**Product**
An elbow-driven prosthetic left arm with cosmetic armour, for an adult who has lost the hand and part of the forearm.

**Why**
Wearers want a hand that grips light things without batteries, and that looks like a hero's arm rather than a medical aid. Commercial arms are out of their reach.

**Wearer's measures (fixed)**
- Residual forearm 77 x 63 mm in section, ending 114 mm from the elbow axis
- 70 mm across the elbow bones
- Upper arm 250 mm in girth, varying from 240 to 255 mm
- Sound arm 440 mm from elbow axis to middle fingertip; match within 10 mm

**What it must do**
- Close all five digits as the elbow bends, and open again by itself
- Pinch between thumb and index finger
- Carry 0.5 kg with the elbow near a right angle
- Bend to at least 80° when worn
- Withstand 7 N m at the elbow; normal use must not ask more of the wearer

**Limits**
- Mass below 650 g
- At most 140 mm across the elbow, for a loose sleeve
- Use at 0 to 40 °C, with sweat and light rain
- Skin-contact materials certified to ISO 10993
- Put on and taken off with one hand
- Wearing parts of the drive replaced at home with simple hand tools

**Volume and cost**
- 30 arms a year, each scaled to its wearer
- Materials and bought parts below US$80 an arm; no budget for tooling

**Maker**
A small limb workshop with desktop filament printers for rigid plastics (250 mm build height), a resin printer, laser cutter, oven, vacuum former, sewing machine, small lathe and mill, and paint booth. Local suppliers offer machining, sheet metal, casting, moulding, powder printing, hardware, cord, foam and rubber.

---

**One elbow, five unequal digits**

The elbow is the only source of power, so I start with what it can give. The brief allows 7 N m. Holding 0.5 kg about 0.35 m out takes 4.9 N x 0.35 m = 1.7 N m, and I estimate another 0.8 N m for the arm's own weight. About 4.5 N m is left for gripping.

Cords passing behind the elbow axis turn the bend into pull. A rigid linkage would need joints all the way through the wrist, while a cord follows any path. I use one cord per digit. The digits need different strokes: from their resting curl to closed, the thumb takes 4.7 mm, the index 6.6 mm and the middle finger 16.7 mm. Balance bars could share that out, but five cords need four two-ended bars, with room beside the cuff to travel and tilt. I let the cords stretch instead, which adds no parts.

Braided nylon of 1 mm, rated 300 N, gives about 20% before it breaks. Half a metre is then a spring of 300 / 100 = 3.0 N/mm. The cords run over a hinge lug of 12.5 mm radius, with the bundle's middle at about 13.5 mm. A bend of 91° draws 13.5 x 1.588 = 21.4 mm. With a 10 mm lever the stroke is 15.9 mm and the middle finger does not quite close. With 20 mm, a blocked hand asks for 9.5 N m.

At 13.5 mm a fully blocked hand puts 21.4 x 3.0 = 64 N on each cord, or 4.3 N m in all before friction, and lifting brings that to 6.8 N m. A stiffer braid, rated 350 N and 3.5 N/mm at this length, would ask for 5.1 + 2.5 = 7.6 N m, which is too much. An object that stops every digit after 5 mm asks for 3.3 N m, and lifting brings that to 5.8 N m. Polyethylene line at about 20 N/mm would ask for 8.5 N m from thumb and index alone, so it is barred.

**Joints that open themselves**

There are 14 hand joints. Cross pins would need 14 drilled hinges, and return springs besides. A dumb-bell of 85 Shore A natural rubber, keyed into both neighbours, is hinge and spring in one. I cut two sizes by laser: six stout links with a 3 mm web and eight slender ones with 2.6 mm. The keyholes lean 2° toward the back, so the links press the digits straight. With that lean at both ends, a slender web bends by up to 89° over 8.4 mm, and its skin stretches by 1.3 x 1.55 / 8.4 = 24%.

The links slide in from the side. At the four knuckles the neighbouring fingers block that way, so the links are laid in under a screwed cover.

**A pinch that does not roll up**

A fingertip pulled by one cord tends to curl away from what it presses. I therefore let the thumb close on stops at both joints, 30° each, and stand as a post. The index closes on stops at its knuckle and end joint, and only its middle joint presses. That joint gets the stouter link, so that the knuckle leads.

The index cord stretches 21.4 - 6.6 = 14.8 mm, which gives 44 N. I expect three quarters of it to reach the finger. With a working lever of 4.7 mm, less 0.02 N m for the link and over 30 mm to the pad, that is about 4.5 N. Two rubber faces at a friction of 0.8 then hold about 7 N, against a load of 4.9 N.

**Past the elbow and through the wrist**

The cuff is a half shell behind the upper arm, 82 mm wide inside its foam, with a 50 mm strap over the biceps. The strap takes the grip's reaction: 4.3 N m / 0.069 m = 62 N. It turns back through a slot, so one hand can draw it tight.

Each side has a plain lap hinge on a 5 x 13 mm steel binding post, with a nylon washer. The cords pull about 10 mm outside the middle of the outer hinge arm and bend it. If they carried the whole 7 N m, they would pull 520 N. On a root 8.5 mm thick and 28 mm wide that gives 5.2 N m / 337 mm³ + 520 / 238 = about 18 MPa, plus a few from bending in the arm's own plane, against some 50 MPa for PLA along its layers. So the cuff is printed solid on its back, with the layers running along the arms, and a rib lies under the cords.

The cords gather in a rounded guide, then run in a PTFE tube of 5 x 4 mm through the socket's wall to the wrist. At the cuff each is tied to a square pin, which a 2.2 mm screw draws in by 6 mm or lets out by 2 mm. Thumb and index pull hardest, so they get the pins most in line with the guide. The five pins lie side by side in a block only 8 mm high, to keep the elbow narrow.

The palm's hollow spigot plugs into the forearm and two split pins click in behind its wall. Grip presses the palm on to the forearm, so the pins hold little.

**Armour that is never the stop**

The armour is two layers of 1.6 mm plates over the forearm, with a hollow housing and trim on the ridge and a 2 mm plate on the hand. Its side rails also seat the heads of the wrist pins. Toward the elbow it stands off the socket to pass the upper arm, and its rear edge is cut back at the ridge. A dog under each cuff arm meets a step in the forearm lug at 91°, before the armour reaches the strap. Two 5 mm pegs and the post take the stop's torque off each lug's glue.

**What thirty a year allows**

Moulds are out: there is no tooling budget and every arm is scaled. Bought-in powder-printed nylon would be tougher, but with so many shaped pieces it works against the US$80. I print them all in PLA on the workshop's own machines, which the 40 °C limit permits out of strong sun. The forearm is 296 mm long against 250 mm of build height, so socket and shell meet in a 9 mm glued lap. Visible plates stand upright, so that no layer steps cross their faces. Links, grip pads and foam are laser-cut from sheet. Posts, screws, washers, tube, cord and tape are bought.

**Putting it together, and cording it again**

The socket gets its end pad, liner, lugs and washers, then shell, collar, tube and armour. The digits are built aside and joined to the palm. The cuff gets liner, mount, strap and tensioner, slides over the washers and takes its posts. Foam pads then cover the post heads.

The cords go in last, with the hand drawn off: from each fingertip to the spigot, then through the tube to the pin. For a new cord, the tension screws come out first, so that the other cords go slack and let the hand be drawn off. A blade then lifts one wrist pin and a rod pushes out the other.

**Against the brief**

- Fit to forearm and elbow: met, 77 x 63 mm inside the foam, 70 mm between the ear pads and 114 mm from the axis to the end pad.
- Upper arm: met for width, since 255 mm in girth is 81 mm across; strap adjustment to be tested.
- Reach: met, but narrowly, against 430 to 450 mm. With the fingers straightened it is 449 mm, and in their resting curl, in which the taut cords hold them, the middle fingertip stands at about 432 mm. The collar and the shell's nose inside it are 26 mm long for this: with 20 mm the curled hand would stand at 426 mm and miss by 4 mm.
- Closing and opening: full closing isn't shown. The stroke is 21.4 mm against 16.7 mm, and the 4.7 mm to spare gives 4.7 x 3.0 = 14 N to bend the links against friction. The force they take must be measured, and their webs thinned if it is more; return against cord friction to be tested.
- Pinch and 0.5 kg: to be tested. I expect it to hold from about 73° of bend up to the stop, and to slip below that.
- Bend: 91° at the hinge stops. I estimate 2 mm between armour and strap there, to be tested when worn.
- 7 N m: missed by estimate with a thick object. Before friction, normal use asks for 5.8 N m, and lifting 0.5 kg that is so thick that no digit can move asks for 5 x 21.4 x 3.0 x 0.0135 + 2.5 = 6.8 N m on the stop. That leaves only 0.2 N m for cord friction and a heavier arm. With a quarter of the pull lost evenly along the cords, their cuff ends carry 64 / 0.875 = 73 N, and the elbow needs 4.9 + 2.5 = 7.4 N m. So the cord must be softer, which costs pinch, or its path smoother, and the torque at the elbow must be measured with the hand blocked. The hinge arm's root has margin for a single load at room temperature; repeated grips at 40 °C, its inside corners and the glued lugs are to be tested.
- Mass: estimated at 536 g, to be weighed.
- Width: met, 121 mm from tensioner to inner pivot screw.
- Climate: PLA softens from about 55 °C, so it suits 40 °C in the shade but softens in a hot car. Sun on the dark paint may heat it as far: that must be measured, and a more heat-resistant filament used if so; sweat and rain to be tested.
- ISO 10993: to be tested. Medical foam lines socket and cuff, but painted PLA round the elbow's bones can touch the skin; it needs a certificate, paint included, as do foam and strap.
- One-handed use: to be tested.
- Home re-cording: to be tested, together with the wrist pins' pull-out force of about 15 N. Changing links and tube at home is still to be tried, and for it the glued hinge washers need a press fit, and the glued ear pads over the post heads a removable tape.
- Cost: not costed; materials and bought parts must be priced against the US$80 before release. In-house PLA, sheet-cut rubber and the absence of tooling serve it.

The weak spots are my own trades. The grip lasts only while the elbow stays bent. The force depends on the stretch of the cord actually bought, so a length must be measured first. A stouter wearer needs cuff and armour scaled up together.

design.py (build123d, millimetres) builds the pieces and their assembly, and ends with product, the parts list, where each made piece names the folder of its shop programs. Its other words: bodies: what moves as one, the first standing still; joins: how the copies of a body hold; joints: a tree, each at 0 in the pose drawn; after: joints that move first; holds_by: the pair that keeps a setting, or hand, or load; flexible: thin and springy; stops: copies that meet at the end of a range; couples: gears, screws, belts and cables; cables: drawn only; order: each copy with the way it comes from, and how far; show: about six seconds of the product at work; stands: false if it is held, hung or bolted down; mounted: what a wall, door or bench holds; comes_out: pulls right out; flexes: a piece that bends as the hinge; in_place: wound, tied or threaded where it sits; carries: the load of its use; yearly: how many are made in a year; spec: the ratings, loads, sizes and flows of such a product; tools: tool points with their payload. Part 1 of 2:

FILE: design.py
"""Elbow-driven prosthetic left arm with cosmetic armour.

Bending the elbow draws five cords, which curl the digits; rubber links open them again.
The arm's frame: origin in the elbow, X toward the shoulder, Y toward the armour's ridge, Z out of the back of the hand.
"""
import functools
import math
from collections import namedtuple

from build123d import *


# ---------------------------------------------------------------- pose and fits
ARM = Pos(0, 0, 49.9) * Rot(0, 1.65, 0) * Rot(40, 0, 0)
ELBOW_BEND, ELBOW_RANGE = 3, 91
GLUE = 0.2  # bond line, and the play of pieces that are pushed together
PLAY = 0.3  # printed pieces that slide or turn
DOWEL_D = 4  # printed pegs that locate glued pieces
FAR = 120  # reach of cutting tools

# ---------------------------------------------------------------- forearm
# x, underside, widest line, top, half width
FOREARM = [(-286, -28, 0, 27, 21.5), (-262, -28, 0, 27, 21.5), (-245, -28, 0, 28, 23), (-210, -29, 2, 33, 26), (-175, -31, 5, 40, 30),
           (-140, -34, 7, 48, 35), (-105, -38, 8, 54, 38), (-70, -40, 8, 56, 38.5), (-35, -40, 8, 55, 38), (0, -40, 8, 54, 37.5),
           (35, -40, 8, 54, 37)]
FOREARM_FULL = 2.2  # 2 is an ellipse
FLOOR_T, SHELL_WALL = 3, 2
# The stump's room: y and z of each corner, and its radius. It leaves a wall of about 3, and 8 where the cords' tube lies in it
SOCKET_BORE = [((7, 40), 37), ((125, -11), 33), ((3, -37), 54), ((-63, -10), 28)]
SPLIT_X, SPIGOT_L = -118, 9  # the forearm is too tall for the printer, so it has a glued lap
FLOOR_X, BORE_X = SPLIT_X - SPIGOT_L, SPLIT_X + 3
SOCKET_RIM = [(FLOOR_X, -50), (2, -50), (8, -32), (8, 0), (-8, 0), (-14, 12), (-41, 27), (-55, 44), (-58, 62), (FLOOR_X, 62)]
EAR_R, RIM_CORNER, RIM_ROUND = 12, 4, 1  # both edges of the rim are rounded
# Both ears are dished outward, clear of the elbow's bones. Foam pads cover them and the posts' heads, and stand 70 apart
EAR_Z, EAR_PAD_R, DISH_ANGLE, DISH_BLEND = 38, 12.5, 70, 3
FLARE_TOP, FLARE_FOOT = (16.5, 40.5), (24.5, 20)  # radius and z of the cone that backs each dish; the cords lie on its ledge
WRIST_X, COLLAR_L = -284, 26  # the collar's length brings the curled hand within reach
NOSE = (25, 20)  # half axes of the shell's nose inside the collar
NOSE_WALL = 2.5
WRIST_PIN_AT, WRIST_PIN_D, WRIST_HEAD_D, WRIST_HEAD_H, WRIST_PIN_L = (-268, -1), 6, 9.5, 3, 17
BEAD_AT, BEAD_D, BEAD_W, PRONG_GAP, PRONG_W, PRY_W = 14, 7.4, 3.2, 2.4, 4.6, 4  # the pins click in behind the palm's spigot
LINER_T, LINER_SEAM, END_PAD_T = 3, 1, 10  # foam lines the socket from floor to brim
# The liner's rear edge follows the rim, and passes round the dishes: way round from its seam, x
LINER_EDGE = [(0, -13), (12, -16), (20, -16), (30, -14), (45, -40), (67, -54), (101, -54), (124, -39), (138, -14), (151, -16),
              (163, -13), (170, -5), (173, 9), (221, 9), (224, -4), (229, -12)]

# ---------------------------------------------------------------- armour: a saddle in two layers
# Its inner side mirrors the outer
# x, widest line, ridge, half width, fullness: toward the elbow it stands off the socket, and flares to pass the upper arm
SADDLE = [*((x, mid, top, w, FOREARM_FULL) for x, _, mid, top, w in FOREARM[:6]),
          (-105, 8, 55, 38, FOREARM_FULL), (-70, 10, 62, 41.5, 2.5), (-35, 15, 70.5, 46.5, 3), (0, 18, 76, 47.5, 3.2), (35, 20, 79, 48, 3.2)]
SKIRT_Y = -45
PLATE_T = 1.6
GREY_IN = 0.2
GREY_OUT = GREY_IN + PLATE_T
TEAL_IN = GREY_OUT + 0.2
TEAL_OUT = TEAL_IN + PLATE_T
RAIL_OUT, FRAME_OUT = TEAL_IN + 3, TEAL_OUT + 1.6
SHOULDER_ANGLE = 30
SHOULDER = Plane.XY.rotated((-SHOULDER_ANGLE, 0, 0))  # faces the armour between flank and ridge
# x, and the angle round the arm from its flank toward its ridge
RAIL = [(-123, 82), (-103.5, 68), (-124, 44), (-142, 32), (-156, 21), (-170, 17), (-185, -8), (-190, -12), (-226, 1),
        (-241, -5), (-266, -15), (-266, 12), (-228, 34), (-191, 34), (-162, 46), (-140, 63)]
CHANNEL = [(-122, 75), (-113, 67), (-126, 51), (-155, 30), (-188, 16), (-224, 13), (-251, 0),
           (-252, 9), (-228, 24), (-193, 26), (-158, 39), (-135, 59)]
EYE_R, EYE_TOP = 10.2, 31
EYE_TIERS = [(EYE_R, 6, 22, EYE_TOP - 1.5), (EYE_R - 1.9, 8, 7, EYE_TOP)]  # radius, corners, turn, top
SEAM = [(-257, 0.3), (-225, 8.8), (-189, 11.3), (-155, 23.3), (-129, 41.3)]  # the underlay ends under the rail
SIDE_TOP = [(-251, -3), (-225, 3), (-190, 5.5), (-156, 17), (-127, 35.5)]  # as does the side plate
UNDERLAY_ENDS = [(-124, 46), (-124, 60), (-253, 60), (-253, 19), (-257, 11)]
UNDERLAY_RIB = [(-252.8, 17), (-256.8, 17), (-260.5, 10.5), (-256.5, 10.5)]  # a double rib on each front corner, lapping the collar
RIB_GROOVE = [(-253.8, 18), (-254.6, 18), (-259.5, 9.5), (-258.7, 9.5)]
UNDERLAY_NOTCH = [(-141, 13), (-120, 8)]  # bares the shell behind the wedge
SIDE_EDGE = [(-123.5, 35.5), (-115, 16), (-108.5, -3.5), (-114, -14), (-139.5, -20.5), (-154, -14.5), (-172, -19.5),
             (-185, -32.5), (-208, -34), (-222.5, -17.5), (-238.5, -5), (-251, -6)]
SIDE_STUDS = [(-131.5, -4.5, 41.5, 32), (-197, -19.5, 33, 15)]  # x, y, top, end of the peg behind it
SIDE_RIBS, SIDE_RIB_T = [(-139.5, -19.5, 36), (-197, -32, 28.4)], 3  # x, foot, face: they back the free lobes
STUD_D, STUD_BORE = 7, 3
SIDE_BORDER, BORDER_W, BORDER_DEPTH = 2.4, 0.9, 0.5  # a groove follows the scalloped edge
BORDER_ENDS, BORDER_FIELD = [(-238.5, 60), (-123.5, 60)], [(-100, 12), (-125, 12), (-229, -8), (-229, -50), (-100, -50)]
ELBOW_PLATE = [(-122.5, 35), (-114.5, 16), (-108, -3.5), (-87, 3.5), (-72.5, -1), (-48.5, 7.5), (-48.5, 21), (-43.5, 24.5), (-39, 24.5),
               (-35.5, 21), (-35.5, -1.5), (0, -4.5), (0, 80), (-112, 80), (-112, 48)]
UPPER_PLATE = [(-122, 34.5), (-115.5, 16), (-109, -2), (-87, 5), (-73, 1), (-50, 8.5), (-50, 21.5), (-41, 27),
               (0, 46), (0, 80), (-101, 80), (-101, 53)]
PLATE_CORNER = 3
REAR_EDGE = [(-30, -25), (-14, -18.5), (0, -21), (12, -20), (24, -22), (36, -26), (46, -32), (55, -39.5), (62, -45), (70, -49.5), (80, -52.5), (90, -53)]
REAR_MID, REAR_FOOT, UPPER_SET_BACK, EDGE_ROUND = 14, 8, 1, 0.7  # both plates are fully rounded there
UPPER_LIP = [(-121, 34.5), (-118.5, 33), (-98.5, 51.5), (-101, 54), (-104, 54), (-123, 37)]  # the raised edge beside the rail
UPPER_STUD = (-66.5, 14.5, 49.5)
BOSS_AT, BOSS_D, BOSS_TOP, BOSS_SLOT = (-104, 4), 14, 52.5, 2.4  # on the shoulder plane
VENT = [(-85, 24), (-84, 19.5), (-50.5, 28.5), (-51.5, 33)]
VENT_RIM = 2.2
RIDGE_PEGS = [(-168, 47), (-151, 50.5)]  # x, top: they locate underlay, housing and wedge
CREST_PEGS = [(-92, 63.5), (-68, 69.5)]  # they locate both elbow plates and the crest

# housing on the ridge: x, foot, half width there, top, half width there
HOUSING = [(-254, 17.5, 23.3, 39.5, 12.4), (-162, 32, 29.2, 55.5, 17.6)]
HOUSING_SIDE = [(-252.5, 10), (-248.5, 40), (-249.5, 44), (-212, 53.5), (-190, 56), (-179, 55.5), (-177, 53), (-165, 32), (-165, 10)]
HOUSING_WALL, DECK_W = 3.2, 22
FLANK_RECESSES = [[(9, -4), (43, -4), (47.5, -18.5), (6.5, -18.5)], [(49, -4), (57, -4), (61.5, -18.5), (53.5, -18.5)],
                  [(62, -4), (75.5, -4), (81, -16), (78, -19.5), (67, -19.5)]]
RECESS_DEPTH, RECESS_BEVEL = 1.8, 30
FRONT_RECESS, NOSE_RECESS = [(-247.5, -6), (-247.5, 6), (-243.5, 4), (-243.5, -4)], [(-174, -5.5), (-174, 5.5), (-165, 3), (-165, -3)]
FRONT_ARCH, ARCH_DEPTH = [(20, 15), (35, 8.5), (35, -8.5), (20, -15)], 1
DECK_WINDOWS, WINDOW_W = [(-241, -224), (-207, -187)], 16
NOSE_BLOCK = [(-179, 38, 20, 54.5, 10), (-160, 42, 18, 57, 8)]
SIGHT_X, SIGHT_L, SIGHT_W, SIGHT_Y = -216, 12, 8, 49
SIGHT = [(-6, 0), (6, 0), (6, 4), (-3, 7.5), (-6, 7)]
WEDGE = [(-159.5, 43, 15, 58, 5), (-154, 44, 16, 61, 6), (-143, 47, 16, 60.5, 6)]
WEDGE_STEP, WEDGE_STEP_DEPTH = (-146.5, 53), 1.8  # its rear end is stepped down
CREST_LINE, CREST_SLOPE, CREST_END, CREST_NOSE = (-98, 60.5), 13, -52, 2.4  # the knee of the lowest tier's top
# each tier: its height over that line, its point, and its half widths at the knee and at its end
CREST_TIERS = [(0.5, -119, 16.5, 17), (3.5, -115, 11.5, 12), (5, -108, 6, 5), (7.5, -112, 8, 7)]
HOOK = [(0, 0), (0, 4.5), (-5, 6), (-12, 6), (-12, 9.5), (0, 11), (12, 8.5), (13, 4.5), (16.5, 4.5), (18, 8), (29, 8.5), (38, 4), (38, 0)]
HOOK_W, HOOK_PEGS = 11, (8, 23)
HOOK_SEAT = Pos(CREST_LINE[0], CREST_LINE[1] + CREST_TIERS[-1][0]) * Rot(0, 0, CREST_SLOPE) * Rot(-90, 0, 0)

# ---------------------------------------------------------------- elbow
PAD_Z, LUG_Z, CUFF_LUG_TOP, END_PLAY, LEAD_IN = 41.5, 46, 52.5, 0.2, 0.8
WASHER_D, WASHER_T, WASHER_Z = 10, 1, LUG_Z - 0.5  # each washer is glued in a recess of its lug
ARM_Z = WASHER_Z + WASHER_T + END_PLAY  # inner face of the cuff's arms
LUG_R, LUG_LOBE, LUG_ROUND, CUFF_LUG_R = 12.5, (-3, 7), 1.5, 10.5
LUG_ROOT = [(0, 10), (-34, 10), (-34, -1.5), (-10, -6), (0, -6)]  # it runs on under the elbow plate's foot
LUG_SEAT = [(-27.5, 8.5), (-20.5, 8.5), (-19.5, -1.5), (-27.5, -0.5)]  # the elbow plate's foot is glued on it
LUG_PEGS, LUG_PEG_D, LUG_PEG_H = [(-29, 4), (-19, 3.5)], 5, 2.8  # with the post, they take the stop's torque off the glue
SEAT_RAMP = 6
# At the end of the bend, a dog under each of the cuff's arms meets a step in the lug's lobe, so that the armour is never the stop
STOP_ANGLE, STOP_R, DOG_Y, DOG_Z = 70, 20, -15, PAD_Z + 0.5
# The cords pull 10 mm outside the arm's root and bend it like a bow. Its ramp is therefore kept shallow
LUG_HEEL, LUG_KNEE, LUG_END, LUG_SHOULDER, WEB_Y, WEB_TOE = 21, 19, 32, 51.5, -18, -20
RIB_FOOT, RIB_W = (13.5, 50), 9  # a rib under the cords rises from here to the mount's ramp
POST_D, POST_L, POST_HEAD_D, POST_HEAD_H, POST_THREAD = 5, 13, 10, 1.5, 9  # binding post 5 x 13, M4
POST_SEAT, POST_BORE = 5.2, 5.3  # in socket and forearm lug; in the cuff's arm
POST_Z = CUFF_LUG_TOP + END_PLAY - POST_L
GUIDE, GUIDE_TOP = [(10.5, -6.5), (2, -19.5), (13.5, -21)], 56.5
GUIDE_WEB = [(5, -8), (5, -19.5), (13.5, -21), (15, -8)]
GUIDE_FOOT = [(5, -12.5), (5, -19.5), (13.5, -21), (13.5, -12.5)]  # lays the cords on the lug's rim
GUIDE_BORE = (Vector(12.5, -15, 52.5), Vector(5, -16.3, 45.5))
BUNDLE_D, BUNDLE_FLARE = 3.6, 0.7  # way for all five cords, with rounded mouths

# ---------------------------------------------------------------- cuff and tensioner
CUFF = Rot(0, 0, ELBOW_BEND)
# A round half shell behind the upper arm, 82 wide inside its foam. Its strap takes girths of 230 to 260; each arm is printed to its
# wearer's measure, and a stouter one gets cuff and armour scaled up together
CUFF_W, CUFF_BACK, CUFF_EDGE, CUFF_R, CUFF_WALL, CUFF_X = 96, -43, 11, 43, 4, (LUG_END, 102)
CUFF_Z = CUFF_W / 2
CHEEK_Y, CHEEK_T = -10, 5  # the wall is thicker where it takes the hinge arms and the strap
CUFF_LINER_X, CUFF_LINER_WRAP = (CUFF_X[0] - 1, CUFF_X[1] + 1), 75
STRAP_X, STRAP_W, STRAP_T, HOOK_T = 44, 50, 1.5, 1.2  # 50 mm hook-and-loop tape
STRAP_SLOT_Y, STRAP_SLOT_L, STRAP_SLOT_H = 1, STRAP_W + 2, 3  # it leaves a bar of 8.5 x 5, on necks 7 and 11 wide
HEM_T, HEM_L, SEAM_L = 4 * STRAP_T, 10, 15
BAR_R = 1.1 + STRAP_T / 2  # the middle of the tape, round each corner of a bar
STRAP_R, STRAP_Y, STRAP_BLEND = 42.5, -0.5, 15  # inside of the loop round the biceps, its centre, and its radius at the bars
TAIL_ANGLE, TAIL_L = 38, 26  # the hook tape's end stands off, as a tab to pull on
HOOK_SKEW = (1, -0.2, -0.14)  # square to its edges: it is laid on a little askew
MOUNT_X, MOUNT_Y, MOUNT_WING, MOUNT_RAMP = (LUG_END, 81), (WEB_Y, -1), STRAP_X - 1.5, (6, 2)
MOUNT_PEGS, MOUNT_PEG_D = [(47, -14.6), (72, -14.6)], 3
# A tongue of the mount lies in a groove of the keel, and holds the tensioner's rear down; a floor ties the mount's two cheeks
KEEL_Y, KEEL_W, KEEL_FOOT, KEEL_GROOVE, MOUNT_FLOOR, SLOT_LEAD_IN = -8, 6, 2.4, (1.6, 3.2), 1.2, 0.4
BLOCK_X, BLOCK_Y, BLOCK_W, BLOCK_Z, BLOCK_H, BLOCK_BACK = (49.5, 81.5), -2, 34, 57.5, 8, 3
LOCK_X, LOCK_Z, LOCK_D, LOCK_BORE, LOCK_END, LOCK_GRIP = (38.5, 55.5), CUFF_Z + 3.5, 4, 4.3, -3, (6, 8.5)
PIN_W, PIN_L, PIN_PITCH, PIN_OUT, PIN_IN = 4.4, 26, 6.6, 2, 6  # a pin lets out 2 and draws in 6: it never stands more than 5 from the block
PIN_WAY, PIN_WAY_R = 4.8, 0.5  # the walls between the channels take the side pull of the cords' fan, so their corners are round
PIN_EYE, EYE_D, LOOP_W, LOOP_DEPTH = 3, 1.5, 1.2, 0.8  # the cord is tied through the eye, and its loop lies in a groove round the nose
PIN_Z = BLOCK_Z + BLOCK_H / 2
PIN_X = BLOCK_X[1] - BLOCK_BACK - PIN_IN - PIN_L
PIN_YS = [BLOCK_Y + (k - 2) * PIN_PITCH for k in range(5)]  # thumb and index pull hardest, and have the pins in line with the guide
SCREW_D, SCREW_L, SCREW_PITCH, PILOT_D, PILOT_L = 2.2, 19, 0.99, 1.7, 17.5  # 6 mm of full thread stay in at the slackest setting

# ---------------------------------------------------------------- hand
WRIST = Pos(WRIST_X, 0, 0)
HAND = Rot(12, 0, 0) * Rot(0, 0, 9)  # set on the wrist, turned over and toward the little finger
# x, little finger's side, thumb's side, palm, back
PALM = [(-96, -39, 41, -4, 9), (-80, -42, 43, -10, 14), (-64, -41, 42, -15, 17), (-48, -37, 39, -18, 19),
        (-32, -34, 35.5, -20, 20.5), (-16, -31, 32, -21, 21), (0, -28, 28, -21, 21), (16, -26, 25, -20, 20)]
PALM_FULL, PALM_WALL = 2.8, 3.5
KNUCKLE_LINE = [(20, 60), (-62, 60), (-76, 43), (-84, 42), (-87, 18), (-86, -3), (-83, -24), (-75, -36), (-73, -50), (20, -50)]
PALM_ROOM = [(-9, 30), (-35, 30), (-55, 0), (-35, -30), (-9, -30)]
# A cover on the palm side closes the keyholes of the four knuckles
COVER_X, COVER_Y, COVER_Z, COVER_BACK = -58, (-50, 33), -6, 3.5
COVER_SCREWS, COVER_SEAT = [(-63, 12.5), (-62.5, -25)], -9.5
COVER_SCREW_D, COVER_SCREW_L, COVER_HEAD_D, COVER_PILOT = 2.9, 13, 5.5, 2.3
MOUND = [(-58, 34, 45, -26, -15), (-54, 30, 50.5, -30, -9), (-48, 27, 54, -32, -4), (-41, 24, 53.5, -31, -1), (-31, 18, 47, -27, 0),
         (-20, 12, 39.5, -22, -1.5), (-8, 8, 29, -16, -2)]
HAND_PLATE = [(20, 60), (-68, 60), (-70, 39), (-64, 33), (-66, 27), (-70, 21), (-66.5, 13), (-68, 7), (-72, 1), (-67, -5),
              (-69, -12), (-72, -18), (-66, -25), (-66, -31), (-69.5, -37), (-69.5, -60), (20, -60)]
HAND_PLATE_HEM = [(20, -6), (-9, -6), (-15, 0), (-49, 8), (-54, 2), (-75, 2), (-75, 40), (20, 40)]
HAND_PLATE_EDGE = [(30, 7), (-66, 7), (-75, 13), (-75, -30), (30, -30)]  # what is cut away on the little finger's side
HAND_PLATE_WAY = Vector(0, 0, 1).rotate(Axis.X, -12)  # it goes on leaning toward the thumb
LOBE_AT, LOBE = (-61.5, 41, 2.5), (8, 9.5)  # the swelling over the thumb's root
HAND_PLATE_T, PANEL_H = 2, 3
PANEL_Y = 2.5  # the panel is symmetric about this line
PANEL = [(-16.5, 0), (-16.5, 9), (-12, 20), (-47, 24), (-57, 14), (-53, 10), (-53, 8), (-56, 5), (-56, 3), (-52, 1.5), (-52, 0)]
MIDDLE_SLOT, OUTER_SLOT = [(-47, 4.4), (-20.5, 4.4)], [(-47.5, 8.2), (-47.5, 17.3), (-16, 17.3), (-20.5, 8.2)]
WING = Plane.XY.rotated((-55, 0, 0))
WING_SLOT = [(-6, 20), (-5.5, 18), (-13, 7), (-49, 8), (-48, 10.5), (-15, 14)]
WING_STRUT, STRUT_H = [(-50, 10.8), (-15, 14.4), (-7.5, 19.5), (-9, 21.5), (-16, 16.8), (-50, 13.2)], 1.2  # a raised bar outside that slot
HORN, HORN_Z, HORN_T = [(-12.5, 39.5), (-9, 39), (-3.5, 35), (-1, 28), (-8, 28), (-9, 35)], -5.8, 2.3  # it points along the thumb's mound
EDGE_SLOT = [(-44, 12), (-42, 14.5), (-30, 15.5), (-25, 12.5)]  # on the little finger's side
WRIST_RIM = (-2.5, 0.8)  # a raised band along the wrist edge: where it begins, and its height
# foot of each stud, and its lean toward the thumb
HAND_STUDS = [((-2, 26.5, 15.5), 50), ((-59, 41, 11.5), 25), ((-63, 48.5, 6), 70), ((-10, -23, 19), -25), ((-55, -33, 15), -40)]
HAND_STUD_D, HAND_STUD_H, HAND_STUD_BORE = 5.5, 2.2, 2.2
PLATE_PEGS = [(-60, 22, 16.5), (-60, -19, 16.5)]

# root: the first pivot; bends: as the hand rests; shut: with the elbow bent; limits: on the stops; wedges: between the faces
# widths: at each joint; back: from the links up to the skin; levers: from each pivot to the mouths of the cord's bores
Digit = namedtuple("Digit", "root yaw dip roll lengths bends shut limits wedges widths back levers")
FIST = (65, 85, 50)
# The pinch lies on stops, so that it cannot roll up: the thumb closes on both of its own and stands as a post, the index on those of its
# knuckle and end joint, and its middle joint alone presses the pads together. The knuckle's lever is the longest, and keeps it on its stop.
# The other three fingers close on the palm.
DIGITS = {
    "Thumb": Digit((-49, 40, -23.5), 52, 64, 130, (34, 32), (17, 6), (30, 30), (30, 30), (60, 60), (20, 19), 7.5, (8, 7)),
    "Index": Digit((-80, 27, 7), -11, -6, -8, (32, 23, 22), (28, 10, 14), (45, 19, 45), (45, 85, 45), (65, 85, 45), (18, 16.5, 15), 5.8, (9, 5.6, 6)),
    "Middle": Digit((-80, 5.5, 8), -11, 0, -8, (33, 27, 25), (8, 29, 20), FIST, FIST, FIST, (17.5, 17, 15), 5.8, (9, 5.6, 5.5)),
    "Ring": Digit((-81, -14.7, 6), -10, 0, -8, (33, 25, 24), (24, 28, 15), FIST, FIST, FIST, (16, 15.5, 14.5), 5.8, (8, 5.6, 5.5)),
    "Little": Digit((-77, -34.3, 3), -11, 0, -8, (23, 19, 21), (21, 13, 11), FIST, FIST, FIST, (14.5, 14, 13.5), 5.8, (6.5, 5.6, 5)),
}
STOP_W, STOP_TOP, FACE_GAP = 7, 3.5, 0.1  # where a limit is less than the wedge, a nose in the middle of the wedge is the stop
FINGER_FULL, SOLE, TONGUE_Z, TONGUE_BACK, WEB_FOOT, NAIL_DEPTH = 2.3, 0.5, 2, 4.5, 3, 0.7
DIMPLE_X, DIMPLE, DIMPLE_DEPTH = -1, (2.5, 3.5), 0.5  # on each tongue
# free: the length of web that bends; its skin stretches by 24 % at most at a joint, and by 17 % at a knuckle
Link = namedtuple("Link", "web head span width free")  # dumb-bell of 85 Shore A, cut from rubber since no printer takes TPU
ROOT_LINK, JOINT_LINK = Link(3, 4.6, 18, 8, 10.5), Link(2.6, 4, 13.6, 6, 8.4)
BIAS = 2  # each keyhole leans so far toward the back: the links press the digits straight, and the cords hold them as they rest
LIP, LIP_RAMP, SIDE_WAY = 0.3, 2, 14  # a link slides in from the side, over this lip in the way of each head
FINGERS, PADDED = ("Ring", "Little", "Middle", "Index"), ("Thumb", "Index", "Middle")
DOME = 0.47  # length of a tip's round end, in widths
PAD_T, PAD_L, PAD_WRAP, PAD_CORNER, PAD_SHORT, PAD_R = 1.5, 9.5, 200, 2, 3.5, 6.5  # strips of sheet, each on a sunk seat of its own shape
THUMB_R, THUMB_PAD_W, THUMB_PAD_FLAT, THUMB_PAD_WRAP = 7.5, 11.5, 4, 165  # it runs from the palm side round the tip
CORD_D, CORD_BORE, KNOT_D, KNOT_DEPTH, THUMB_KNOT = 1, 2, 3.5, 5.5, 18  # the knots lie clear of the pads
THUMB_TURN, THUMB_BEND, THUMB_INLET = (12.5, 0, -6), 10, (-26, 23, -5)  # the thumb's cord in the palm
# A PTFE tube leads the cords from behind the elbow, through the socket's wall and across the shell, to the wrist
TUBE = [Vector(-13, -17.5, 37), Vector(-33, -20.5, 26), Vector(-117, -20, 25.3), Vector(-280, 0, 0)]
TUBE_D, TUBE_BORE, TUBE_BEND, TUBE_WAY = 5, 4, 60, 5.3
TUBE_NECK, TUBE_NECK_L = 4.9, 8  # the way narrows to grip it
TUBE_GROOVE_W, TUBE_GROOVE_ANGLE, TUBE_GROOVE_AT = 7, 125, (-20.5, 26.5)  # across the spigot, the way is an open groove
SLEEVE_D = 8.5  # backs the tube where it leaves the wall


# ================================================================ shapes that several pieces share
def half_oval(x, mid, high, z0, z1, full):
    """Half a section across X, from z1 over mid + high to z0."""
    steps, points = 12, []
    for k in range(steps + 1):
        c, s = math.cos(k * math.pi / steps), math.sin(k * math.pi / steps)
        r = (abs(c) ** full + abs(s) ** full) ** (-1 / full)
        points.append(Vector(x, mid + high * r * s, (z0 + z1) / 2 + (z1 - z0) / 2 * r * c))
    ways = [Vector(0, way * high * math.pi / steps, 0) for way in (1, -1)]
    return Edge.make_spline(points, ways, parameters=list(range(steps + 1)), scale=False)


def oval(x, y0, y1, z0, z1, full, mid=None):
    mid = (y0 + y1) / 2 if mid is None else mid
    return Wire([half_oval(x, mid, y - mid, z0, z1, full) for y in (y1, y0)])


@functools.cache
def forearm(grow):
    """The forearm's skin, grown or shrunk."""
    return Solid.make_loft([oval(x, y0 - grow, top + grow, -w - grow, w + grow, FOREARM_FULL, mid)
                            for x, y0, mid, top, w in FOREARM])


@functools.cache
def saddle(grow):
    """The form that the armour lies on: an arch above its widest line, and straight skirts below."""
    sections = []
    for x, mid, ridge, w, full in SADDLE:
        w += grow
        skirt = Wire.make_polygon([(x, mid, -w), (x, SKIRT_Y, -w), (x, SKIRT_Y, w), (x, mid, w)], close=False)
        sections.append(Wire([half_oval(x, mid, ridge + grow - mid, -w, w, full), *skirt.edges()]))
    return Solid.make_loft(sections)


@functools.cache
def palm_body(grow):
    return Solid.make_loft([oval(x, y0 - grow, y1 + grow, z0 - grow, z1 + grow, PALM_FULL) for x, y0, y1, z0, z1 in PALM])


def mound_body(grow):
    """The ball of the thumb."""
    return Solid.make_loft([oval(x, y0 - grow, y1 + grow, z0 - grow, z1 + grow, FINGER_FULL) for x, y0, y1, z0, z1 in MOUND])


def outline(points, plane=Plane.XY, corner=0, grow=0):
    """A sketch of straight edges."""
    with BuildSketch(plane) as sketch:
        Polygon(*points, align=None)
        if grow:
            offset(amount=grow, kind=Kind.INTERSECTION)
        if corner:
            fillet(sketch.vertices(), corner)
    return sketch.sketch


def symmetric(half, mid=0):
    """A whole outline from its half above the line y = mid."""
    return [(x, mid + y) for x, y in half] + [(x, mid - y) for x, y in reversed(half) if y]


def prism(points, plane, **how):
    return extrude_along(outline(points, plane, **how), plane.z_dir * FAR)


def extrude_along(sketch, way):
    return Solid.extrude(sketch.face(), way)


def both_sides(solid):
    return [solid, solid.mirror(Plane.XY)]


def between(x0, x1):
    """All that lies between two cuts across the arm."""
    return Solid.make_box(x1 - x0, 2 * FAR, 2 * FAR, Plane((x0, -FAR, -FAR)))


def rod(a, b, d, past=0):
    """A round bar from a to b, and past both."""
    way = Vector(b) - Vector(a)
    return Solid.make_cylinder(d / 2, way.length + 2 * past, Plane(Vector(a) - way.normalized() * past, z_dir=way))


def trapezoids(rows, wall=0):
    """Sections of a faceted block on the ridge; with a wall, of the room inside it."""
    return [Face(Wire.make_polygon([(x, foot - wall, -wide + wall / 2), (x, top - wall, -narrow + wall / 2),
                                    (x, top - wall, narrow - wall / 2), (x, foot - wall, wide - wall / 2)]))
            for x, foot, wide, top, narrow in rows]


def ridge_pegs(pegs, play=0):
    return [rod((x, 20, 0), (x, top + 2 * play, 0), DOWEL_D + 2 * play) for x, top in pegs]


def side_pegs(play=0, past=0):
    """Pegs behind the side plate's studs."""
    return [rod((x, y, end), (x, y, top - 4.5), DOWEL_D + 2 * play, past) for x, y, top, end in SIDE_STUDS]


def wrist_pin_hole():
    return rod((*WRIST_PIN_AT, -FAR), (*WRIST_PIN_AT, FAR), WRIST_PIN_D + 2 * GLUE)


def wrist_pin_way():
    """The same hole with keyways for the pins' beads, which click through the palm alone."""
    return wrist_pin_hole() + Box(BEAD_W + 2 * GLUE, BEAD_D + 2 * GLUE, 2 * FAR, mode=Mode.PRIVATE).moved(Pos(*WRIST_PIN_AT))


def across(x):
    """The plane across the arm at x; its own x and y are the arm's Y and Z."""
    return Plane.YZ.offset(x)


# ================================================================ forearm
def tube_line():
    with BuildLine() as line:
        FilletPolyline(*TUBE, radius=TUBE_BEND)
    return line.wire()


def tube_way(d):
    return Solid.sweep(Wire.make_circle(d / 2, Plane(TUBE[0], z_dir=TUBE[1] - TUBE[0])), tube_line())


def bore_section(grow=0):
    """The section of the stump's room, grown or shrunk, in the arm's Y and Z."""
    with BuildSketch() as section:
        with BuildLine():
            FilletPolyline(*(corner for corner, _ in SOCKET_BORE), radius=[r for _, r in SOCKET_BORE], close=True)
        make_face()
        if grow:
            offset(amount=grow)
    return section.sketch


def ear_flare():
    """The cone that backs an ear's dish."""
    with BuildPart() as flare:
        with BuildSketch(Plane.XZ) as profile:
            Polygon((0, FLARE_FOOT[1]), FLARE_FOOT, FLARE_TOP, (0, FLARE_TOP[1]), align=None)
            fillet(profile.vertices().group_by(Axis.Y)[-1].sort_by(Axis.X)[-1], DISH_BLEND)
        revolve(axis=Axis.Z)
    return flare.part


def lug_seat():
    """A flat seat with two pegs. The ramp ahead of it lets it print without support."""
    (front, y1), (_, y0), foot = *LUG_ROOT[1:3], FLARE_FOOT[1]
    with BuildPart() as seat:
        with BuildSketch(Plane.XY.offset(PAD_Z)):
            add(outline([*LUG_ROOT[:1], (front - SEAT_RAMP, y1), (front - SEAT_RAMP, y0), *LUG_ROOT[2:]]))
            Circle(LUG_R)
        extrude(amount=foot - PAD_Z)
        extrude(outline([(front, PAD_Z), (front - SEAT_RAMP, PAD_Z), (front - SEAT_RAMP, PAD_Z - SEAT_RAMP)], Plane.XZ), amount=FAR, both=True,
                mode=Mode.SUBTRACT)
        add([rod((x, y, PAD_Z), (x, y, PAD_Z + LUG_PEG_H), LUG_PEG_D) for x, y in LUG_PEGS])
    return seat.part


def ear_dish():
    """The room for the bone beside a pivot."""
    floor = EAR_PAD_R + DISH_BLEND * math.tan(math.radians(DISH_ANGLE / 2)) + 0.5
    with BuildPart() as dish:
        with BuildSketch(Plane.XZ) as profile:
            Polygon((0, 0), (floor + EAR_Z / math.tan(math.radians(DISH_ANGLE)), 0), (floor, EAR_Z), (0, EAR_Z), align=None)
            fillet(profile.vertices().group_by(Axis.Y)[-1].sort_by(Axis.X)[-1], DISH_BLEND)
        revolve(axis=Axis.Z)
    return dish.part


def corners_on(part, room):
    """The edges of a part that lie on the room cut out of it, and at which its faces meet at an angle."""
    faces, found = part.faces(), []
    for edge in part.edges().filter_by_position(Axis.X, CREST_PEGS[-1][0], FAR):
        if room.shell().distance_to(edge @ 0.5) < 0.01:
            normals = [face.normal_at(edge @ 0.5) for face in faces if edge in face.edges()]
            if normals[0].get_angle(normals[-1]) > 5:
                found.append(edge)
    return found


def make_socket():
    run = Edge.make_line(*TUBE[1:3])
    neck = [run.position_at(run.length / 2 + end * TUBE_NECK_L / 2, position_mode=PositionMode.LENGTH) for end in (-1, 1)]
    with BuildPart() as socket:
        add(forearm(0))
        with BuildSketch() as side_view:
            Polygon(*SOCKET_RIM, align=None)
            Circle(EAR_R)
            fillet(side_view.vertices().filter_by_position(Axis.X, FLOOR_X + 1, FAR), RIM_CORNER)
        blank = extrude(amount=FAR, both=True, mode=Mode.INTERSECT)
        add(between(FLOOR_X - 1, SPLIT_X) - forearm(-SHELL_WALL - GLUE), mode=Mode.SUBTRACT)  # spigot
        rim = [face for face in socket.faces() if face.geom_type != GeomType.BSPLINE and face.center().X > CREST_PEGS[-1][0]]
        fillet([edge for face in rim for edge in face.edges().filter_by(GeomType.BSPLINE)], RIM_ROUND)
        add([piece & blank for piece in (*both_sides(ear_flare()), *both_sides(lug_seat()))])
        room = extrude(across(BORE_X) * bore_section(), amount=2 * FAR, dir=(1, 0, 0), mode=Mode.PRIVATE) + both_sides(ear_dish())
        add(room, mode=Mode.SUBTRACT)
        fillet(corners_on(socket.part, room), RIM_ROUND)  # every edge on the skin's side
        add([piece - room for piece in (*ridge_pegs(CREST_PEGS), rod(*TUBE[:2], SLEEVE_D))])
        extrude(across(FLOOR_X + FLOOR_T) * bore_section(-LINER_T), amount=END_PAD_T, dir=(1, 0, 0), mode=Mode.SUBTRACT)
        add(tube_way(TUBE_WAY), mode=Mode.SUBTRACT)
        with BuildSketch(across(SPLIT_X)):
            with Locations(TUBE_GROOVE_AT):
                SlotOverall(TUBE_GROOVE_W + TUBE_D, TUBE_GROOVE_W, rotation=TUBE_GROOVE_ANGLE)
        extrude(amount=-SPIGOT_L, mode=Mode.SUBTRACT)
        add(rod(*neck, TUBE_WAY + 0.6) - rod(*neck, TUBE_NECK, past=1))
        Cylinder(POST_SEAT / 2, 2 * FAR, mode=Mode.SUBTRACT)
        with BuildSketch():  # the posts' heads lie sunk, and cannot turn
            RegularPolygon(POST_HEAD_D / 2 + GLUE, 6, major_radius=False)
        extrude(amount=POST_Z, both=True, mode=Mode.SUBTRACT)
    return socket.part


def make_forearm_shell():
    shoulder = WRIST_X + COLLAR_L
    with BuildPart() as shell:
        add(forearm(0) & between(shoulder, SPLIT_X - GLUE))
        add(ridge_pegs(RIDGE_PEGS))
        with BuildSketch(across(shoulder)):
            Ellipse(*NOSE)
        extrude(amount=GLUE - COLLAR_L)
        for x, grow in ((shoulder + 1, 0), (SPLIT_X + 1, 0.7 * (SPLIT_X - shoulder))):  # a funnel leads the cords into the nose
            with BuildSketch(across(x)):
                Ellipse(*(r - NOSE_WALL + grow for r in NOSE))
        add(loft(ruled=True, mode=Mode.PRIVATE) & forearm(-SHELL_WALL), mode=Mode.SUBTRACT)
        with BuildSketch(across(WRIST_X)):
            Ellipse(*(r - NOSE_WALL for r in NOSE))
        extrude(amount=COLLAR_L + 1, mode=Mode.SUBTRACT)
        add([wrist_pin_way(), *(s for peg in side_pegs(GLUE, past=6) for s in both_sides(peg))], mode=Mode.SUBTRACT)
    return shell.part


def make_collar():
    with BuildPart() as collar:
        add(forearm(GREY_OUT) & between(WRIST_X + GLUE, WRIST_X + COLLAR_L - GLUE))
        with BuildSketch(across(WRIST_X)):
            Ellipse(*(r + GLUE for r in NOSE))
        extrude(amount=COLLAR_L, mode=Mode.SUBTRACT)
        add(wrist_pin_way(), mode=Mode.SUBTRACT)
    return collar.part


def make_wrist_pin():
    """A split pin. Its beads go in on 30 degree ramps and hold on 60 degree ones: some 15 N draws it, so that the hand comes off for a new cord."""
    r, bead = WRIST_PIN_D / 2, BEAD_D / 2
    with BuildPart() as pin:
        with BuildSketch(Plane.XZ):
            Polygon((0, -BEAD_AT), (r - 0.2, -BEAD_AT), (bead, -BEAD_AT - 0.5), (bead, -BEAD_AT - 1.2), (r - 0.3, -WRIST_PIN_L),
                    (0, -WRIST_PIN_L), align=None)
        revolve(axis=Axis.Z)
        Box(BEAD_W, FAR, FAR, mode=Mode.INTERSECT)
        with BuildSketch(Plane.XZ):
            Polygon((0, WRIST_HEAD_H), (WRIST_HEAD_D / 2 - 0.5, WRIST_HEAD_H), (WRIST_HEAD_D / 2, WRIST_HEAD_H - 0.5), (WRIST_HEAD_D / 2, 1),
                    (WRIST_HEAD_D / 2 - 1, 0), (r, 0), (r, 0.6 - WRIST_PIN_L), (r - 0.6, -WRIST_PIN_L), (0, -WRIST_PIN_L), align=None)
        revolve(axis=Axis.Z)
        with BuildSketch(Plane.YZ):
            with Locations((0, -WRIST_PIN_L)):
                SlotOverall(2 * WRIST_PIN_L - 0.4, PRONG_GAP, rotation=90)
        extrude(amount=FAR, both=True, mode=Mode.SUBTRACT)
        with GridLocations(PRONG_W + r, 1, 2, 1):  # flats blunt the prongs' edges
            Box(r, FAR, FAR, align=(Align.CENTER, Align.CENTER, Align.MAX), mode=Mode.SUBTRACT)
    return pin.part


def liner_line():
    """The middle of the liner's section, from its seam over the cords' tube once round, outer side first."""
    edges = bore_section(-LINER_T / 2).wire().edges()
    seam = edges.filter_by(GeomType.LINE).sort_by(SortBy.LENGTH)[-1]
    (low, high), middle = seam.vertices().sort_by(Axis.X), seam.center()
    gap = (Vector(high) - middle).normalized() * LINER_SEAM / 2
    line = Wire([Edge.make_line(middle + gap, high), *(edge for edge in edges if not edge.is_same(seam)), Edge.make_line(low, middle - gap)])
    return line if (line @ 0).X > (line @ 1).X else Wire(line.wrapped.Reversed())


def make_socket_liner():
    line = liner_line()
    corners, cuts = [*LINER_EDGE, (line.length, LINER_EDGE[-1][1])], []
    for (s0, x0), (s1, x1) in zip(corners, corners[1:]):  # the rear edge is cut square to the sheet
        steps = math.ceil((s1 - s0) / 4)
        for part in (k / steps for k in range(steps + (s1 == line.length))):
            spot = (s0 + (s1 - s0) * part) / line.length
            point, out, x = line @ spot, (line % spot).rotate(Axis.Z, 90) * LINER_T, x0 + (x1 - x0) * part
            cuts.append(Wire.make_polygon([(u, *tuple(point + out * side)[:2]) for u, side in ((x, -1), (x, 1), (FAR, 1), (FAR, -1))]))
    with BuildPart() as liner:
        with BuildSketch(across(BORE_X)):
            add(bore_section())
            add(bore_section(-LINER_T), mode=Mode.SUBTRACT)
            trace(Edge.make_line(line @ 1, line @ 0), line_width=2 * LINER_T, mode=Mode.SUBTRACT)  # the seam
        extrude(amount=FAR + 10, dir=(1, 0, 0))
        add(Solid.make_loft(cuts, ruled=True), mode=Mode.SUBTRACT)
    return liner.part


def make_end_pad():
    with BuildPart() as pad:
        extrude(bore_section(-LINER_T - PLAY), amount=END_PAD_T, dir=(0, 0, 1))
    return pad.part


def make_ear_pad():
    with BuildPart() as pad:
        Cylinder(EAR_PAD_R, LINER_T, align=(Align.CENTER, Align.CENTER, Align.MIN))
    return pad.part


def sector(start, angle, inner, outer, z):
    """Part of a ring round the elbow's axis."""
    with BuildSketch(Plane.XY.offset(z)) as ring:
        with BuildLine():
            CenterArc((0, 0), (inner + outer) / 2, start, angle)
        trace(line_width=outer - inner)
    return ring.sketch


def forearm_lug(side):
    """Half of a plain lap hinge; the cords run over its rim, and the step in its lobe ends the bend."""
    with BuildPart() as lug:
        with BuildSketch(Plane.XY.offset(PAD_Z)):
            with Locations((0, 0), LUG_LOBE):
                Circle(LUG_R)
            add(outline(LUG_ROOT, corner=2.5))
        extrude(amount=LUG_Z - PAD_Z)
        fillet(lug.faces().sort_by(Axis.Z)[-1].edges(), LUG_ROUND)
        extrude(sector(0, STOP_ANGLE, LUG_R + 0.1, STOP_R, PAD_Z), amount=LUG_Z - PAD_Z, dir=(0, 0, 1), mode=Mode.SUBTRACT)
        add(prism(LUG_SEAT, Plane.XY.offset(LUG_Z - LUG_ROUND), corner=1) & saddle(GREY_IN - GLUE))
        with Locations((0, 0, LUG_Z)):
            CounterBoreHole(POST_SEAT / 2, WASHER_D / 2 + GLUE, LUG_Z - WASHER_Z)
        with Locations(*LUG_PEGS):
            Cylinder((LUG_PEG_D + GLUE) / 2, 2 * (PAD_Z + LUG_PEG_H + GLUE), mode=Mode.SUBTRACT)
        if side < 0:
            mirror(about=Plane.XY, mode=Mode.REPLACE)
    return lug.part


# ================================================================ armour
def radial(points):
    """An outline wrapped round the arm, so that its edges stand square on the armour."""
    return Solid.make_loft([outline([(x, out * math.tan(math.radians(angle - SHOULDER_ANGLE))) for x, angle in points],
                                    SHOULDER.offset(out)).wire() for out in (15, 65)], ruled=True)


def channel():
    return radial(CHANNEL)


def rounded_rear(inside, set_back=0):
    """A layer of the saddle, cut off at its rear edge and rounded there."""
    edge = [*REAR_EDGE, *((180 - angle, x) for angle, x in reversed(REAR_EDGE[:-1]))]
    near, far = (Edge.make_spline([Vector(x - set_back, REAR_MID, r).rotate(Axis((0, REAR_MID, 0), (1, 0, 0)), -angle) for angle, x in edge],
                                  parameters=[angle for angle, _ in edge]) for r in (30, 90))
    cut = Face.make_surface_from_curves(near, far)
    with BuildPart() as shell:
        add(saddle(inside + PLATE_T) - saddle(inside))
        split(bisect_by=Plane.XZ.offset(REAR_FOOT), keep=Keep.BOTTOM)
        add(Solid.extrude(cut, (FAR, 0, 0)), mode=Mode.SUBTRACT)
        rim = min(shell.faces(), key=lambda face: cut.distance_to(face.position_at(0.5, 0.5)))
        fillet(rim.edges().filter_by(lambda line: line.length > 2 * PLATE_T), EDGE_ROUND)
    return shell.part


def make_underlay():
    with BuildPart() as plate:
        add(saddle(GREY_OUT))
        extrude(outline(SEAM + UNDERLAY_ENDS), amount=FAR, both=True, mode=Mode.INTERSECT)
        add(extrude(outline(UNDERLAY_RIB), amount=FAR, both=True, mode=Mode.PRIVATE) & saddle(TEAL_OUT))
        add(extrude(outline(RIB_GROOVE), amount=FAR, both=True, mode=Mode.PRIVATE) - saddle(TEAL_OUT - BORDER_DEPTH), mode=Mode.SUBTRACT)
        add(saddle(GREY_IN), mode=Mode.SUBTRACT)
        add(saddle(TEAL_IN) & between(WRIST_X, WRIST_X + COLLAR_L), mode=Mode.SUBTRACT)
        extrude(outline(symmetric(UNDERLAY_NOTCH), Plane.XZ), amount=-FAR, mode=Mode.SUBTRACT)
        add([*both_sides(channel()), *ridge_pegs(RIDGE_PEGS, GLUE)], mode=Mode.SUBTRACT)
    return plate.part

def side_plate(side):
    with BuildPart() as plate:
        add(saddle(GREY_OUT))
        extrude(outline(SIDE_TOP + SIDE_EDGE), amount=FAR, mode=Mode.INTERSECT)
        with BuildSketch():
            add(outline(BORDER_ENDS + SIDE_EDGE[:-1], grow=-SIDE_BORDER))
            add(outline(BORDER_ENDS + SIDE_EDGE[:-1], grow=-SIDE_BORDER - BORDER_W), mode=Mode.SUBTRACT)
            add(outline(BORDER_FIELD), mode=Mode.INTERSECT)
        add(extrude(amount=FAR, mode=Mode.PRIVATE) - saddle(GREY_OUT - BORDER_DEPTH), mode=Mode.SUBTRACT)
        for x, y, top, _ in SIDE_STUDS:
            add(rod((x, y, 0), (x, y, top), STUD_D))
            add(rod((x, y, top - 3.5), (x, y, top), STUD_BORE), mode=Mode.SUBTRACT)
        add(saddle(GREY_IN), mode=Mode.SUBTRACT)
        for x, y, z in SIDE_RIBS:
            rib = outline([(y + 20, z), (y, z), (y, z - 2), (y + 8, z - 12), (y + 20, z - 12)], across(x))
            add(extrude(rib, amount=SIDE_RIB_T / 2, both=True, mode=Mode.PRIVATE) - forearm(GREY_IN + 0.1))
        add(side_pegs())
        if side < 0:
            mirror(about=Plane.XY, mode=Mode.REPLACE)
    return plate.part


def make_elbow_plate():
    with BuildPart() as plate:
        add(rounded_rear(GREY_IN))
        extrude(outline(ELBOW_PLATE, corner=PLATE_CORNER), amount=FAR, both=True, mode=Mode.INTERSECT)
        add([*both_sides(channel()), *ridge_pegs(CREST_PEGS, GLUE)], mode=Mode.SUBTRACT)
    return plate.part


def make_upper_plate():
    x, y, top = UPPER_STUD
    boss = SHOULDER.shift_origin(SHOULDER.from_local_coords(BOSS_AT))
    with BuildPart() as raised:
        extrude(outline(UPPER_LIP), amount=FAR, both=True)
        add(saddle(RAIL_OUT), mode=Mode.INTERSECT)
        add(both_sides(prism(VENT, SHOULDER, grow=VENT_RIM) & saddle(FRAME_OUT)))
        add(both_sides(rod((x, y, 10), (x, y, top), STUD_D)))
        add(both_sides(Solid.make_cylinder(BOSS_D / 2, BOSS_TOP, boss)))
        add(saddle(TEAL_IN + PLATE_T / 2), mode=Mode.SUBTRACT)
    with BuildPart() as plate:
        add(rounded_rear(TEAL_IN, UPPER_SET_BACK))
        add(raised.part)
        extrude(outline(UPPER_PLATE), amount=FAR, both=True, mode=Mode.INTERSECT)
        add(both_sides(prism(VENT, SHOULDER, corner=1)), mode=Mode.SUBTRACT)
        add(both_sides(rod((x, y, top - 3.5), (x, y, top), STUD_BORE)), mode=Mode.SUBTRACT)
        with BuildSketch(boss.offset(BOSS_TOP)):  # a sunk screw head with its slot
            Circle(BOSS_D / 2 - 1.4)
            Circle(BOSS_D / 2 - 2.4, mode=Mode.SUBTRACT)
            Rectangle(BOSS_D - 4, BOSS_SLOT, rotation=50)
        add(both_sides(extrude(amount=-2, mode=Mode.PRIVATE)), mode=Mode.SUBTRACT)
        add(ridge_pegs(CREST_PEGS, GLUE), mode=Mode.SUBTRACT)
    return plate.part


def rail(side):
    with BuildPart() as rail:
        add(saddle(RAIL_OUT) & radial(RAIL))
        for radius, sides, turn, top in EYE_TIERS:
            with BuildSketch(Plane.XY.offset(top)) as eye:
                with Locations(WRIST_PIN_AT):
                    RegularPolygon(radius, sides, rotation=turn)
                fillet(eye.vertices(), 2)
            extrude(amount=-15)
        add([saddle(TEAL_IN), channel(), wrist_pin_way()], mode=Mode.SUBTRACT)
        add(rod((*WRIST_PIN_AT, EYE_TOP - WRIST_HEAD_H - GLUE), (*WRIST_PIN_AT, FAR), WRIST_HEAD_D + 2 * PLAY), mode=Mode.SUBTRACT)
        if side < 0:
            with Locations((*WRIST_PIN_AT, EYE_TOP - WRIST_HEAD_H - GLUE)):  # a blade lifts this pin; a rod then pushes out the other
                Box(PRY_W, 2 * EYE_R, FAR, align=(Align.CENTER, Align.MAX, Align.MIN), mode=Mode.SUBTRACT)
            mirror(about=Plane.XY, mode=Mode.REPLACE)
    return rail.part


def make_housing():
    top_view = Plane.XZ.offset(-FAR)
    front, rear = HOUSING_SIDE[1][0], HOUSING_SIDE[-3][0]
    (x0, foot, wide, top0, narrow0), (x1, _, _, top1, narrow1) = HOUSING
    eaves, fall = Vector(x1 - x0, top1 - top0, narrow1 - narrow0), Vector(0, foot - top0, wide - narrow0)
    flank = Plane((x0, top0, narrow0), x_dir=eaves, z_dir=fall.cross(eaves))
    with BuildPart() as housing:
        loft(trapezoids(HOUSING), ruled=True)
        extrude(outline([(x0, 30), (x0, 60), (x1, 60), (x1, 45)]), amount=DECK_W / 2, both=True)  # raised deck
        extrude(outline(HOUSING_SIDE), amount=FAR, both=True, mode=Mode.INTERSECT)
        loft(trapezoids(NOSE_BLOCK), ruled=True)
        room = loft(trapezoids(HOUSING, HOUSING_WALL), ruled=True, mode=Mode.PRIVATE)
        add(room & between(front + 4, rear - 4), mode=Mode.SUBTRACT)
        with BuildSketch(top_view):
            for start, end in DECK_WINDOWS:
                with Locations(((start + end) / 2, 0)):
                    RectangleRounded(end - start, WINDOW_W, 1.5)
        extrude(amount=FAR - 30, mode=Mode.SUBTRACT)
        for recess in FLANK_RECESSES:
            floor = outline(recess, flank.offset(-RECESS_DEPTH), corner=0.8, grow=-RECESS_DEPTH * math.tan(math.radians(RECESS_BEVEL)))
            add(both_sides(extrude(floor, amount=2 * RECESS_DEPTH, dir=flank.z_dir, taper=-RECESS_BEVEL, mode=Mode.PRIVATE)), mode=Mode.SUBTRACT)
        with BuildSketch(top_view):  # seat of the sight
            with Locations((SIGHT_X, 0)):
                Rectangle(SIGHT_L + 2 * GLUE, SIGHT_W + 2 * GLUE)
        extrude(amount=FAR - SIGHT_Y + GLUE, mode=Mode.SUBTRACT)
        extrude(outline(FRONT_ARCH, across(x0)), amount=front + ARCH_DEPTH - x0, dir=(1, 0, 0), mode=Mode.SUBTRACT)
        extrude(outline(FRONT_RECESS, top_view), amount=FAR - 42.5, dir=(0, -1, 0), mode=Mode.SUBTRACT)
        extrude(outline(NOSE_RECESS, top_view), amount=FAR - 54, mode=Mode.SUBTRACT)
        add([saddle(TEAL_IN), *ridge_pegs(RIDGE_PEGS[:1], GLUE)], mode=Mode.SUBTRACT)
    return housing.part


def make_sight():
    with BuildPart() as sight:
        extrude(outline(SIGHT), amount=SIGHT_W / 2, both=True)
        with Locations((-SIGHT_L / 2, 3.8)):
            Box(8, 3.6, SIGHT_W - 3, mode=Mode.SUBTRACT)
    return sight.part


def make_wedge():
    with BuildPart() as wedge:
        loft(trapezoids(WEDGE), ruled=True)
        step = Solid.make_box(FAR, FAR, 2 * FAR, Plane((*WEDGE_STEP, -FAR)))
        add(step - loft(trapezoids(WEDGE), ruled=True, mode=Mode.PRIVATE).moved(Pos(0, -WEDGE_STEP_DEPTH)), mode=Mode.SUBTRACT)
        add([saddle(TEAL_IN), *ridge_pegs(RIDGE_PEGS[1:], GLUE)], mode=Mode.SUBTRACT)
    return wedge.part


def make_crest():
    knee, y = CREST_LINE
    rise = (CREST_END - knee) * math.tan(math.radians(CREST_SLOPE))

    def top(height):
        return [(-125, y + height - 2.5), (knee, y + height), (CREST_END, y + height + rise)]

    with BuildPart() as crest:
        foot = -15
        for height, point, wide, narrow in CREST_TIERS:
            plan = prism(symmetric([(point, CREST_NOSE / 2), (knee, wide), (CREST_END - 1.2 * height, narrow)]), Plane.XZ.offset(-FAR))
            add(plan & extrude(outline(top(foot) + top(height)[::-1]), amount=FAR, both=True, mode=Mode.PRIVATE))
            foot = height
        chamfer(crest.edges().filter_by(Axis.Z).filter_by_position(Axis.X, CREST_END - 1, 0).sort_by(Axis.Y)[-1], EDGE_ROUND)
        with BuildSketch(Plane(HOOK_SEAT)):
            with Locations(*((u, 0) for u in HOOK_PEGS)):
                Circle(DOWEL_D / 2 + GLUE)
        extrude(amount=-2.8, mode=Mode.SUBTRACT)
        add([saddle(TEAL_OUT + 0.2), *ridge_pegs(CREST_PEGS, GLUE)], mode=Mode.SUBTRACT)
    return crest.part


def make_hook():
    with BuildPart() as hook:
        extrude(outline(HOOK, Plane.XZ, corner=1), amount=HOOK_W / 2, both=True)
        with Locations(*((u, 0) for u in HOOK_PEGS)):
            Cylinder(DOWEL_D / 2, 2.4, align=(Align.CENTER, Align.CENTER, Align.MAX))
    return hook.part


# ================================================================ cuff and tensioner
def arch(grow, plane):
    """The cuff's section, grown or shrunk: a U that opens toward +Y."""
    with BuildSketch(plane) as section:
        with Locations((CUFF_BACK - grow, 0)):
            RectangleRounded(FAR, CUFF_W + 2 * grow, CUFF_R + grow, align=(Align.MIN, Align.CENTER))
    return section.sketch


def hinge_arm():
    """It is 8.5 thick and 28 wide at its root, where a grip of 4 N m puts 12 MPa on it. Its bevels lead it over the washer."""
    inside, root = CUFF_Z - CHEEK_T, STRAP_X - 2
    near, far = (Vector(r, 0).rotate(Axis.Z, STOP_ANGLE - ELBOW_RANGE) for r in (LUG_R + 2 * PLAY, STOP_R))  # ends of the dog's face
    with BuildPart() as arm:
        with BuildSketch(Plane.XY.offset(ARM_Z)):
            Circle(CUFF_LUG_R)
            Rectangle(LUG_END, 2 * CUFF_LUG_R, align=(Align.MIN, Align.CENTER))
        extrude(amount=CUFF_LUG_TOP - ARM_Z)
        with BuildSketch(Plane.XZ):
            Polygon((LUG_KNEE, CUFF_LUG_TOP), (LUG_END, LUG_SHOULDER), (LUG_END, CUFF_LUG_TOP), align=None)
        extrude(amount=FAR, both=True, mode=Mode.SUBTRACT)
        rim = arm.edges().filter_by_position(Axis.X, -FAR, LUG_END - 1).filter_by(Axis.Z, reverse=True).filter_by(Axis.Y, reverse=True)
        chamfer(rim, LEAD_IN)
        with BuildSketch(Plane.XZ.offset(LEAD_IN - CUFF_LUG_R)) as heel:
            Polygon((LUG_HEEL, ARM_Z), (LUG_HEEL + 5, inside), (root, inside), (root, CUFF_Z), (LUG_HEEL, CUFF_Z), align=None)
            fillet(heel.vertices().group_by(Axis.Y)[0].sort_by(Axis.X)[0], 5)
        extrude(amount=CUFF_LUG_R - LEAD_IN - WEB_Y, dir=(0, -1, 0))
        with BuildSketch(Plane.XY.offset(inside)):  # the web behind it, which carries the dog
            Polygon((near.X, -CUFF_LUG_R + 2), (near.X, WEB_TOE), (LUG_END, WEB_Y), (root, WEB_Y), (root, -CUFF_LUG_R + 2), align=None)
        extrude(amount=CUFF_Z - inside, dir=(0, 0, 1))
        with BuildSketch(Plane.XY.offset(DOG_Z)):
            Polygon((near.X, near.Y), (near.X, DOG_Y), (far.X, DOG_Y), (far.X, far.Y), align=None)
        extrude(amount=CUFF_Z - DOG_Z, dir=(0, 0, 1))
    return arm.part


def arm_rib():
    """It backs the outer arm under the cords, and butts against the mount."""
    with BuildPart() as rib:
        with BuildSketch(Plane.XZ.offset(-WEB_Y)):
            Polygon(RIB_FOOT, (LUG_END, BLOCK_Z - GLUE - MOUNT_RAMP[1]), (LUG_END, ARM_Z), (RIB_FOOT[0], ARM_Z), align=None)
        extrude(amount=RIB_W, dir=(0, 1, 0))
    return rib.part


def cheek():
    """The thick edge of the shell on the outer side."""
    (x0, x1), inside = CUFF_X, CUFF_Z - CHEEK_T
    with BuildPart() as edge:
        with BuildSketch(across(x0)) as section:
            Polygon((CHEEK_Y, inside), (CUFF_EDGE, inside), (CUFF_EDGE, CUFF_Z), (CUFF_BACK + CUFF_R, CUFF_Z), align=None)
            fillet(section.vertices().group_by(Axis.X)[-1], LEAD_IN)
        extrude(amount=x1 - x0, dir=(1, 0, 0))
    return edge.part


def cord_guide():
    """It gathers the cords behind the pivot."""
    with BuildPart() as guide:
        extrude(outline(GUIDE, Plane.XY.offset(CUFF_LUG_TOP - 1), corner=0.8), amount=GUIDE_TOP - CUFF_LUG_TOP + 1)
        extrude(outline(GUIDE_WEB, Plane.XY.offset(ARM_Z), corner=0.8), amount=CUFF_LUG_TOP - 1 - ARM_Z)
        extrude(outline(GUIDE_FOOT, Plane.XY.offset(DOG_Z), corner=0.8), amount=ARM_Z - DOG_Z)
    return guide.part


def guide_bore():
    """An hourglass, so that no edge chafes the cords."""
    start, end = GUIDE_BORE
    length, waist = (end - start).length, BUNDLE_D / 2
    with BuildPart() as bore:
        with BuildSketch(Plane(start, x_dir=end - start, z_dir=(end - start).cross(Vector(0, 0, 1)))):
            with BuildLine():
                side = ThreePointArc((-4, waist + BUNDLE_FLARE), (length / 2, waist), (length + 4, waist + BUNDLE_FLARE))
                Polyline(side @ 1, (length + 4, 0), (-4, 0), side @ 0)
            make_face()
        revolve(axis=Axis(start, end - start))
    return bore.part


def make_cuff():
    (x0, x1), y0 = CUFF_X, MOUNT_Y[0]
    with BuildPart() as cuff:
        extrude(arch(0, across(x0)), amount=x1 - x0)
        with BuildSketch(Plane.XY.offset(CUFF_Z)):  # flat seat for the mount
            Polygon((x0, y0), (MOUNT_X[1], y0), (MOUNT_X[1], CUFF_EDGE), (x0, CUFF_EDGE), align=None)
        extrude(amount=-12)
        extrude(arch(-CUFF_WALL, across(x0)), amount=x1 - x0, mode=Mode.SUBTRACT)
        split(bisect_by=Plane.XZ.offset(-CUFF_BACK - CUFF_R))
        add(both_sides(cheek()))
        with BuildSketch():
            with Locations((x1, CUFF_EDGE)):
                RectangleRounded(FAR, FAR, 4, align=(Align.MAX, Align.MAX))
            with Locations((STRAP_X + STRAP_W / 2, STRAP_SLOT_Y)):
                RectangleRounded(STRAP_SLOT_L, STRAP_SLOT_H, 1, mode=Mode.SUBTRACT)
        extrude(amount=FAR, both=True, mode=Mode.INTERSECT)
        with BuildSketch(across(STRAP_X)):  # the bars' edges are rounded for the strap
            with Locations(*((STRAP_SLOT_Y + STRAP_SLOT_H / 2, side * (CUFF_Z - CHEEK_T / 2)) for side in (1, -1))):
                Rectangle(2 * LEAD_IN, CHEEK_T)
                RectangleRounded(CHEEK_T, CHEEK_T, LEAD_IN, align=(Align.MIN, Align.CENTER), mode=Mode.SUBTRACT)
        extrude(amount=STRAP_W, mode=Mode.SUBTRACT)
        add([*both_sides(hinge_arm()), arm_rib(), cord_guide()])
        add(guide_bore(), mode=Mode.SUBTRACT)
        with BuildSketch(Plane.XY.offset(CUFF_Z)):
            with Locations(*MOUNT_PEGS):
                Circle(MOUNT_PEG_D / 2)
        extrude(amount=2)
        Cylinder(POST_BORE / 2, 2 * FAR, mode=Mode.SUBTRACT)
    return cuff.part
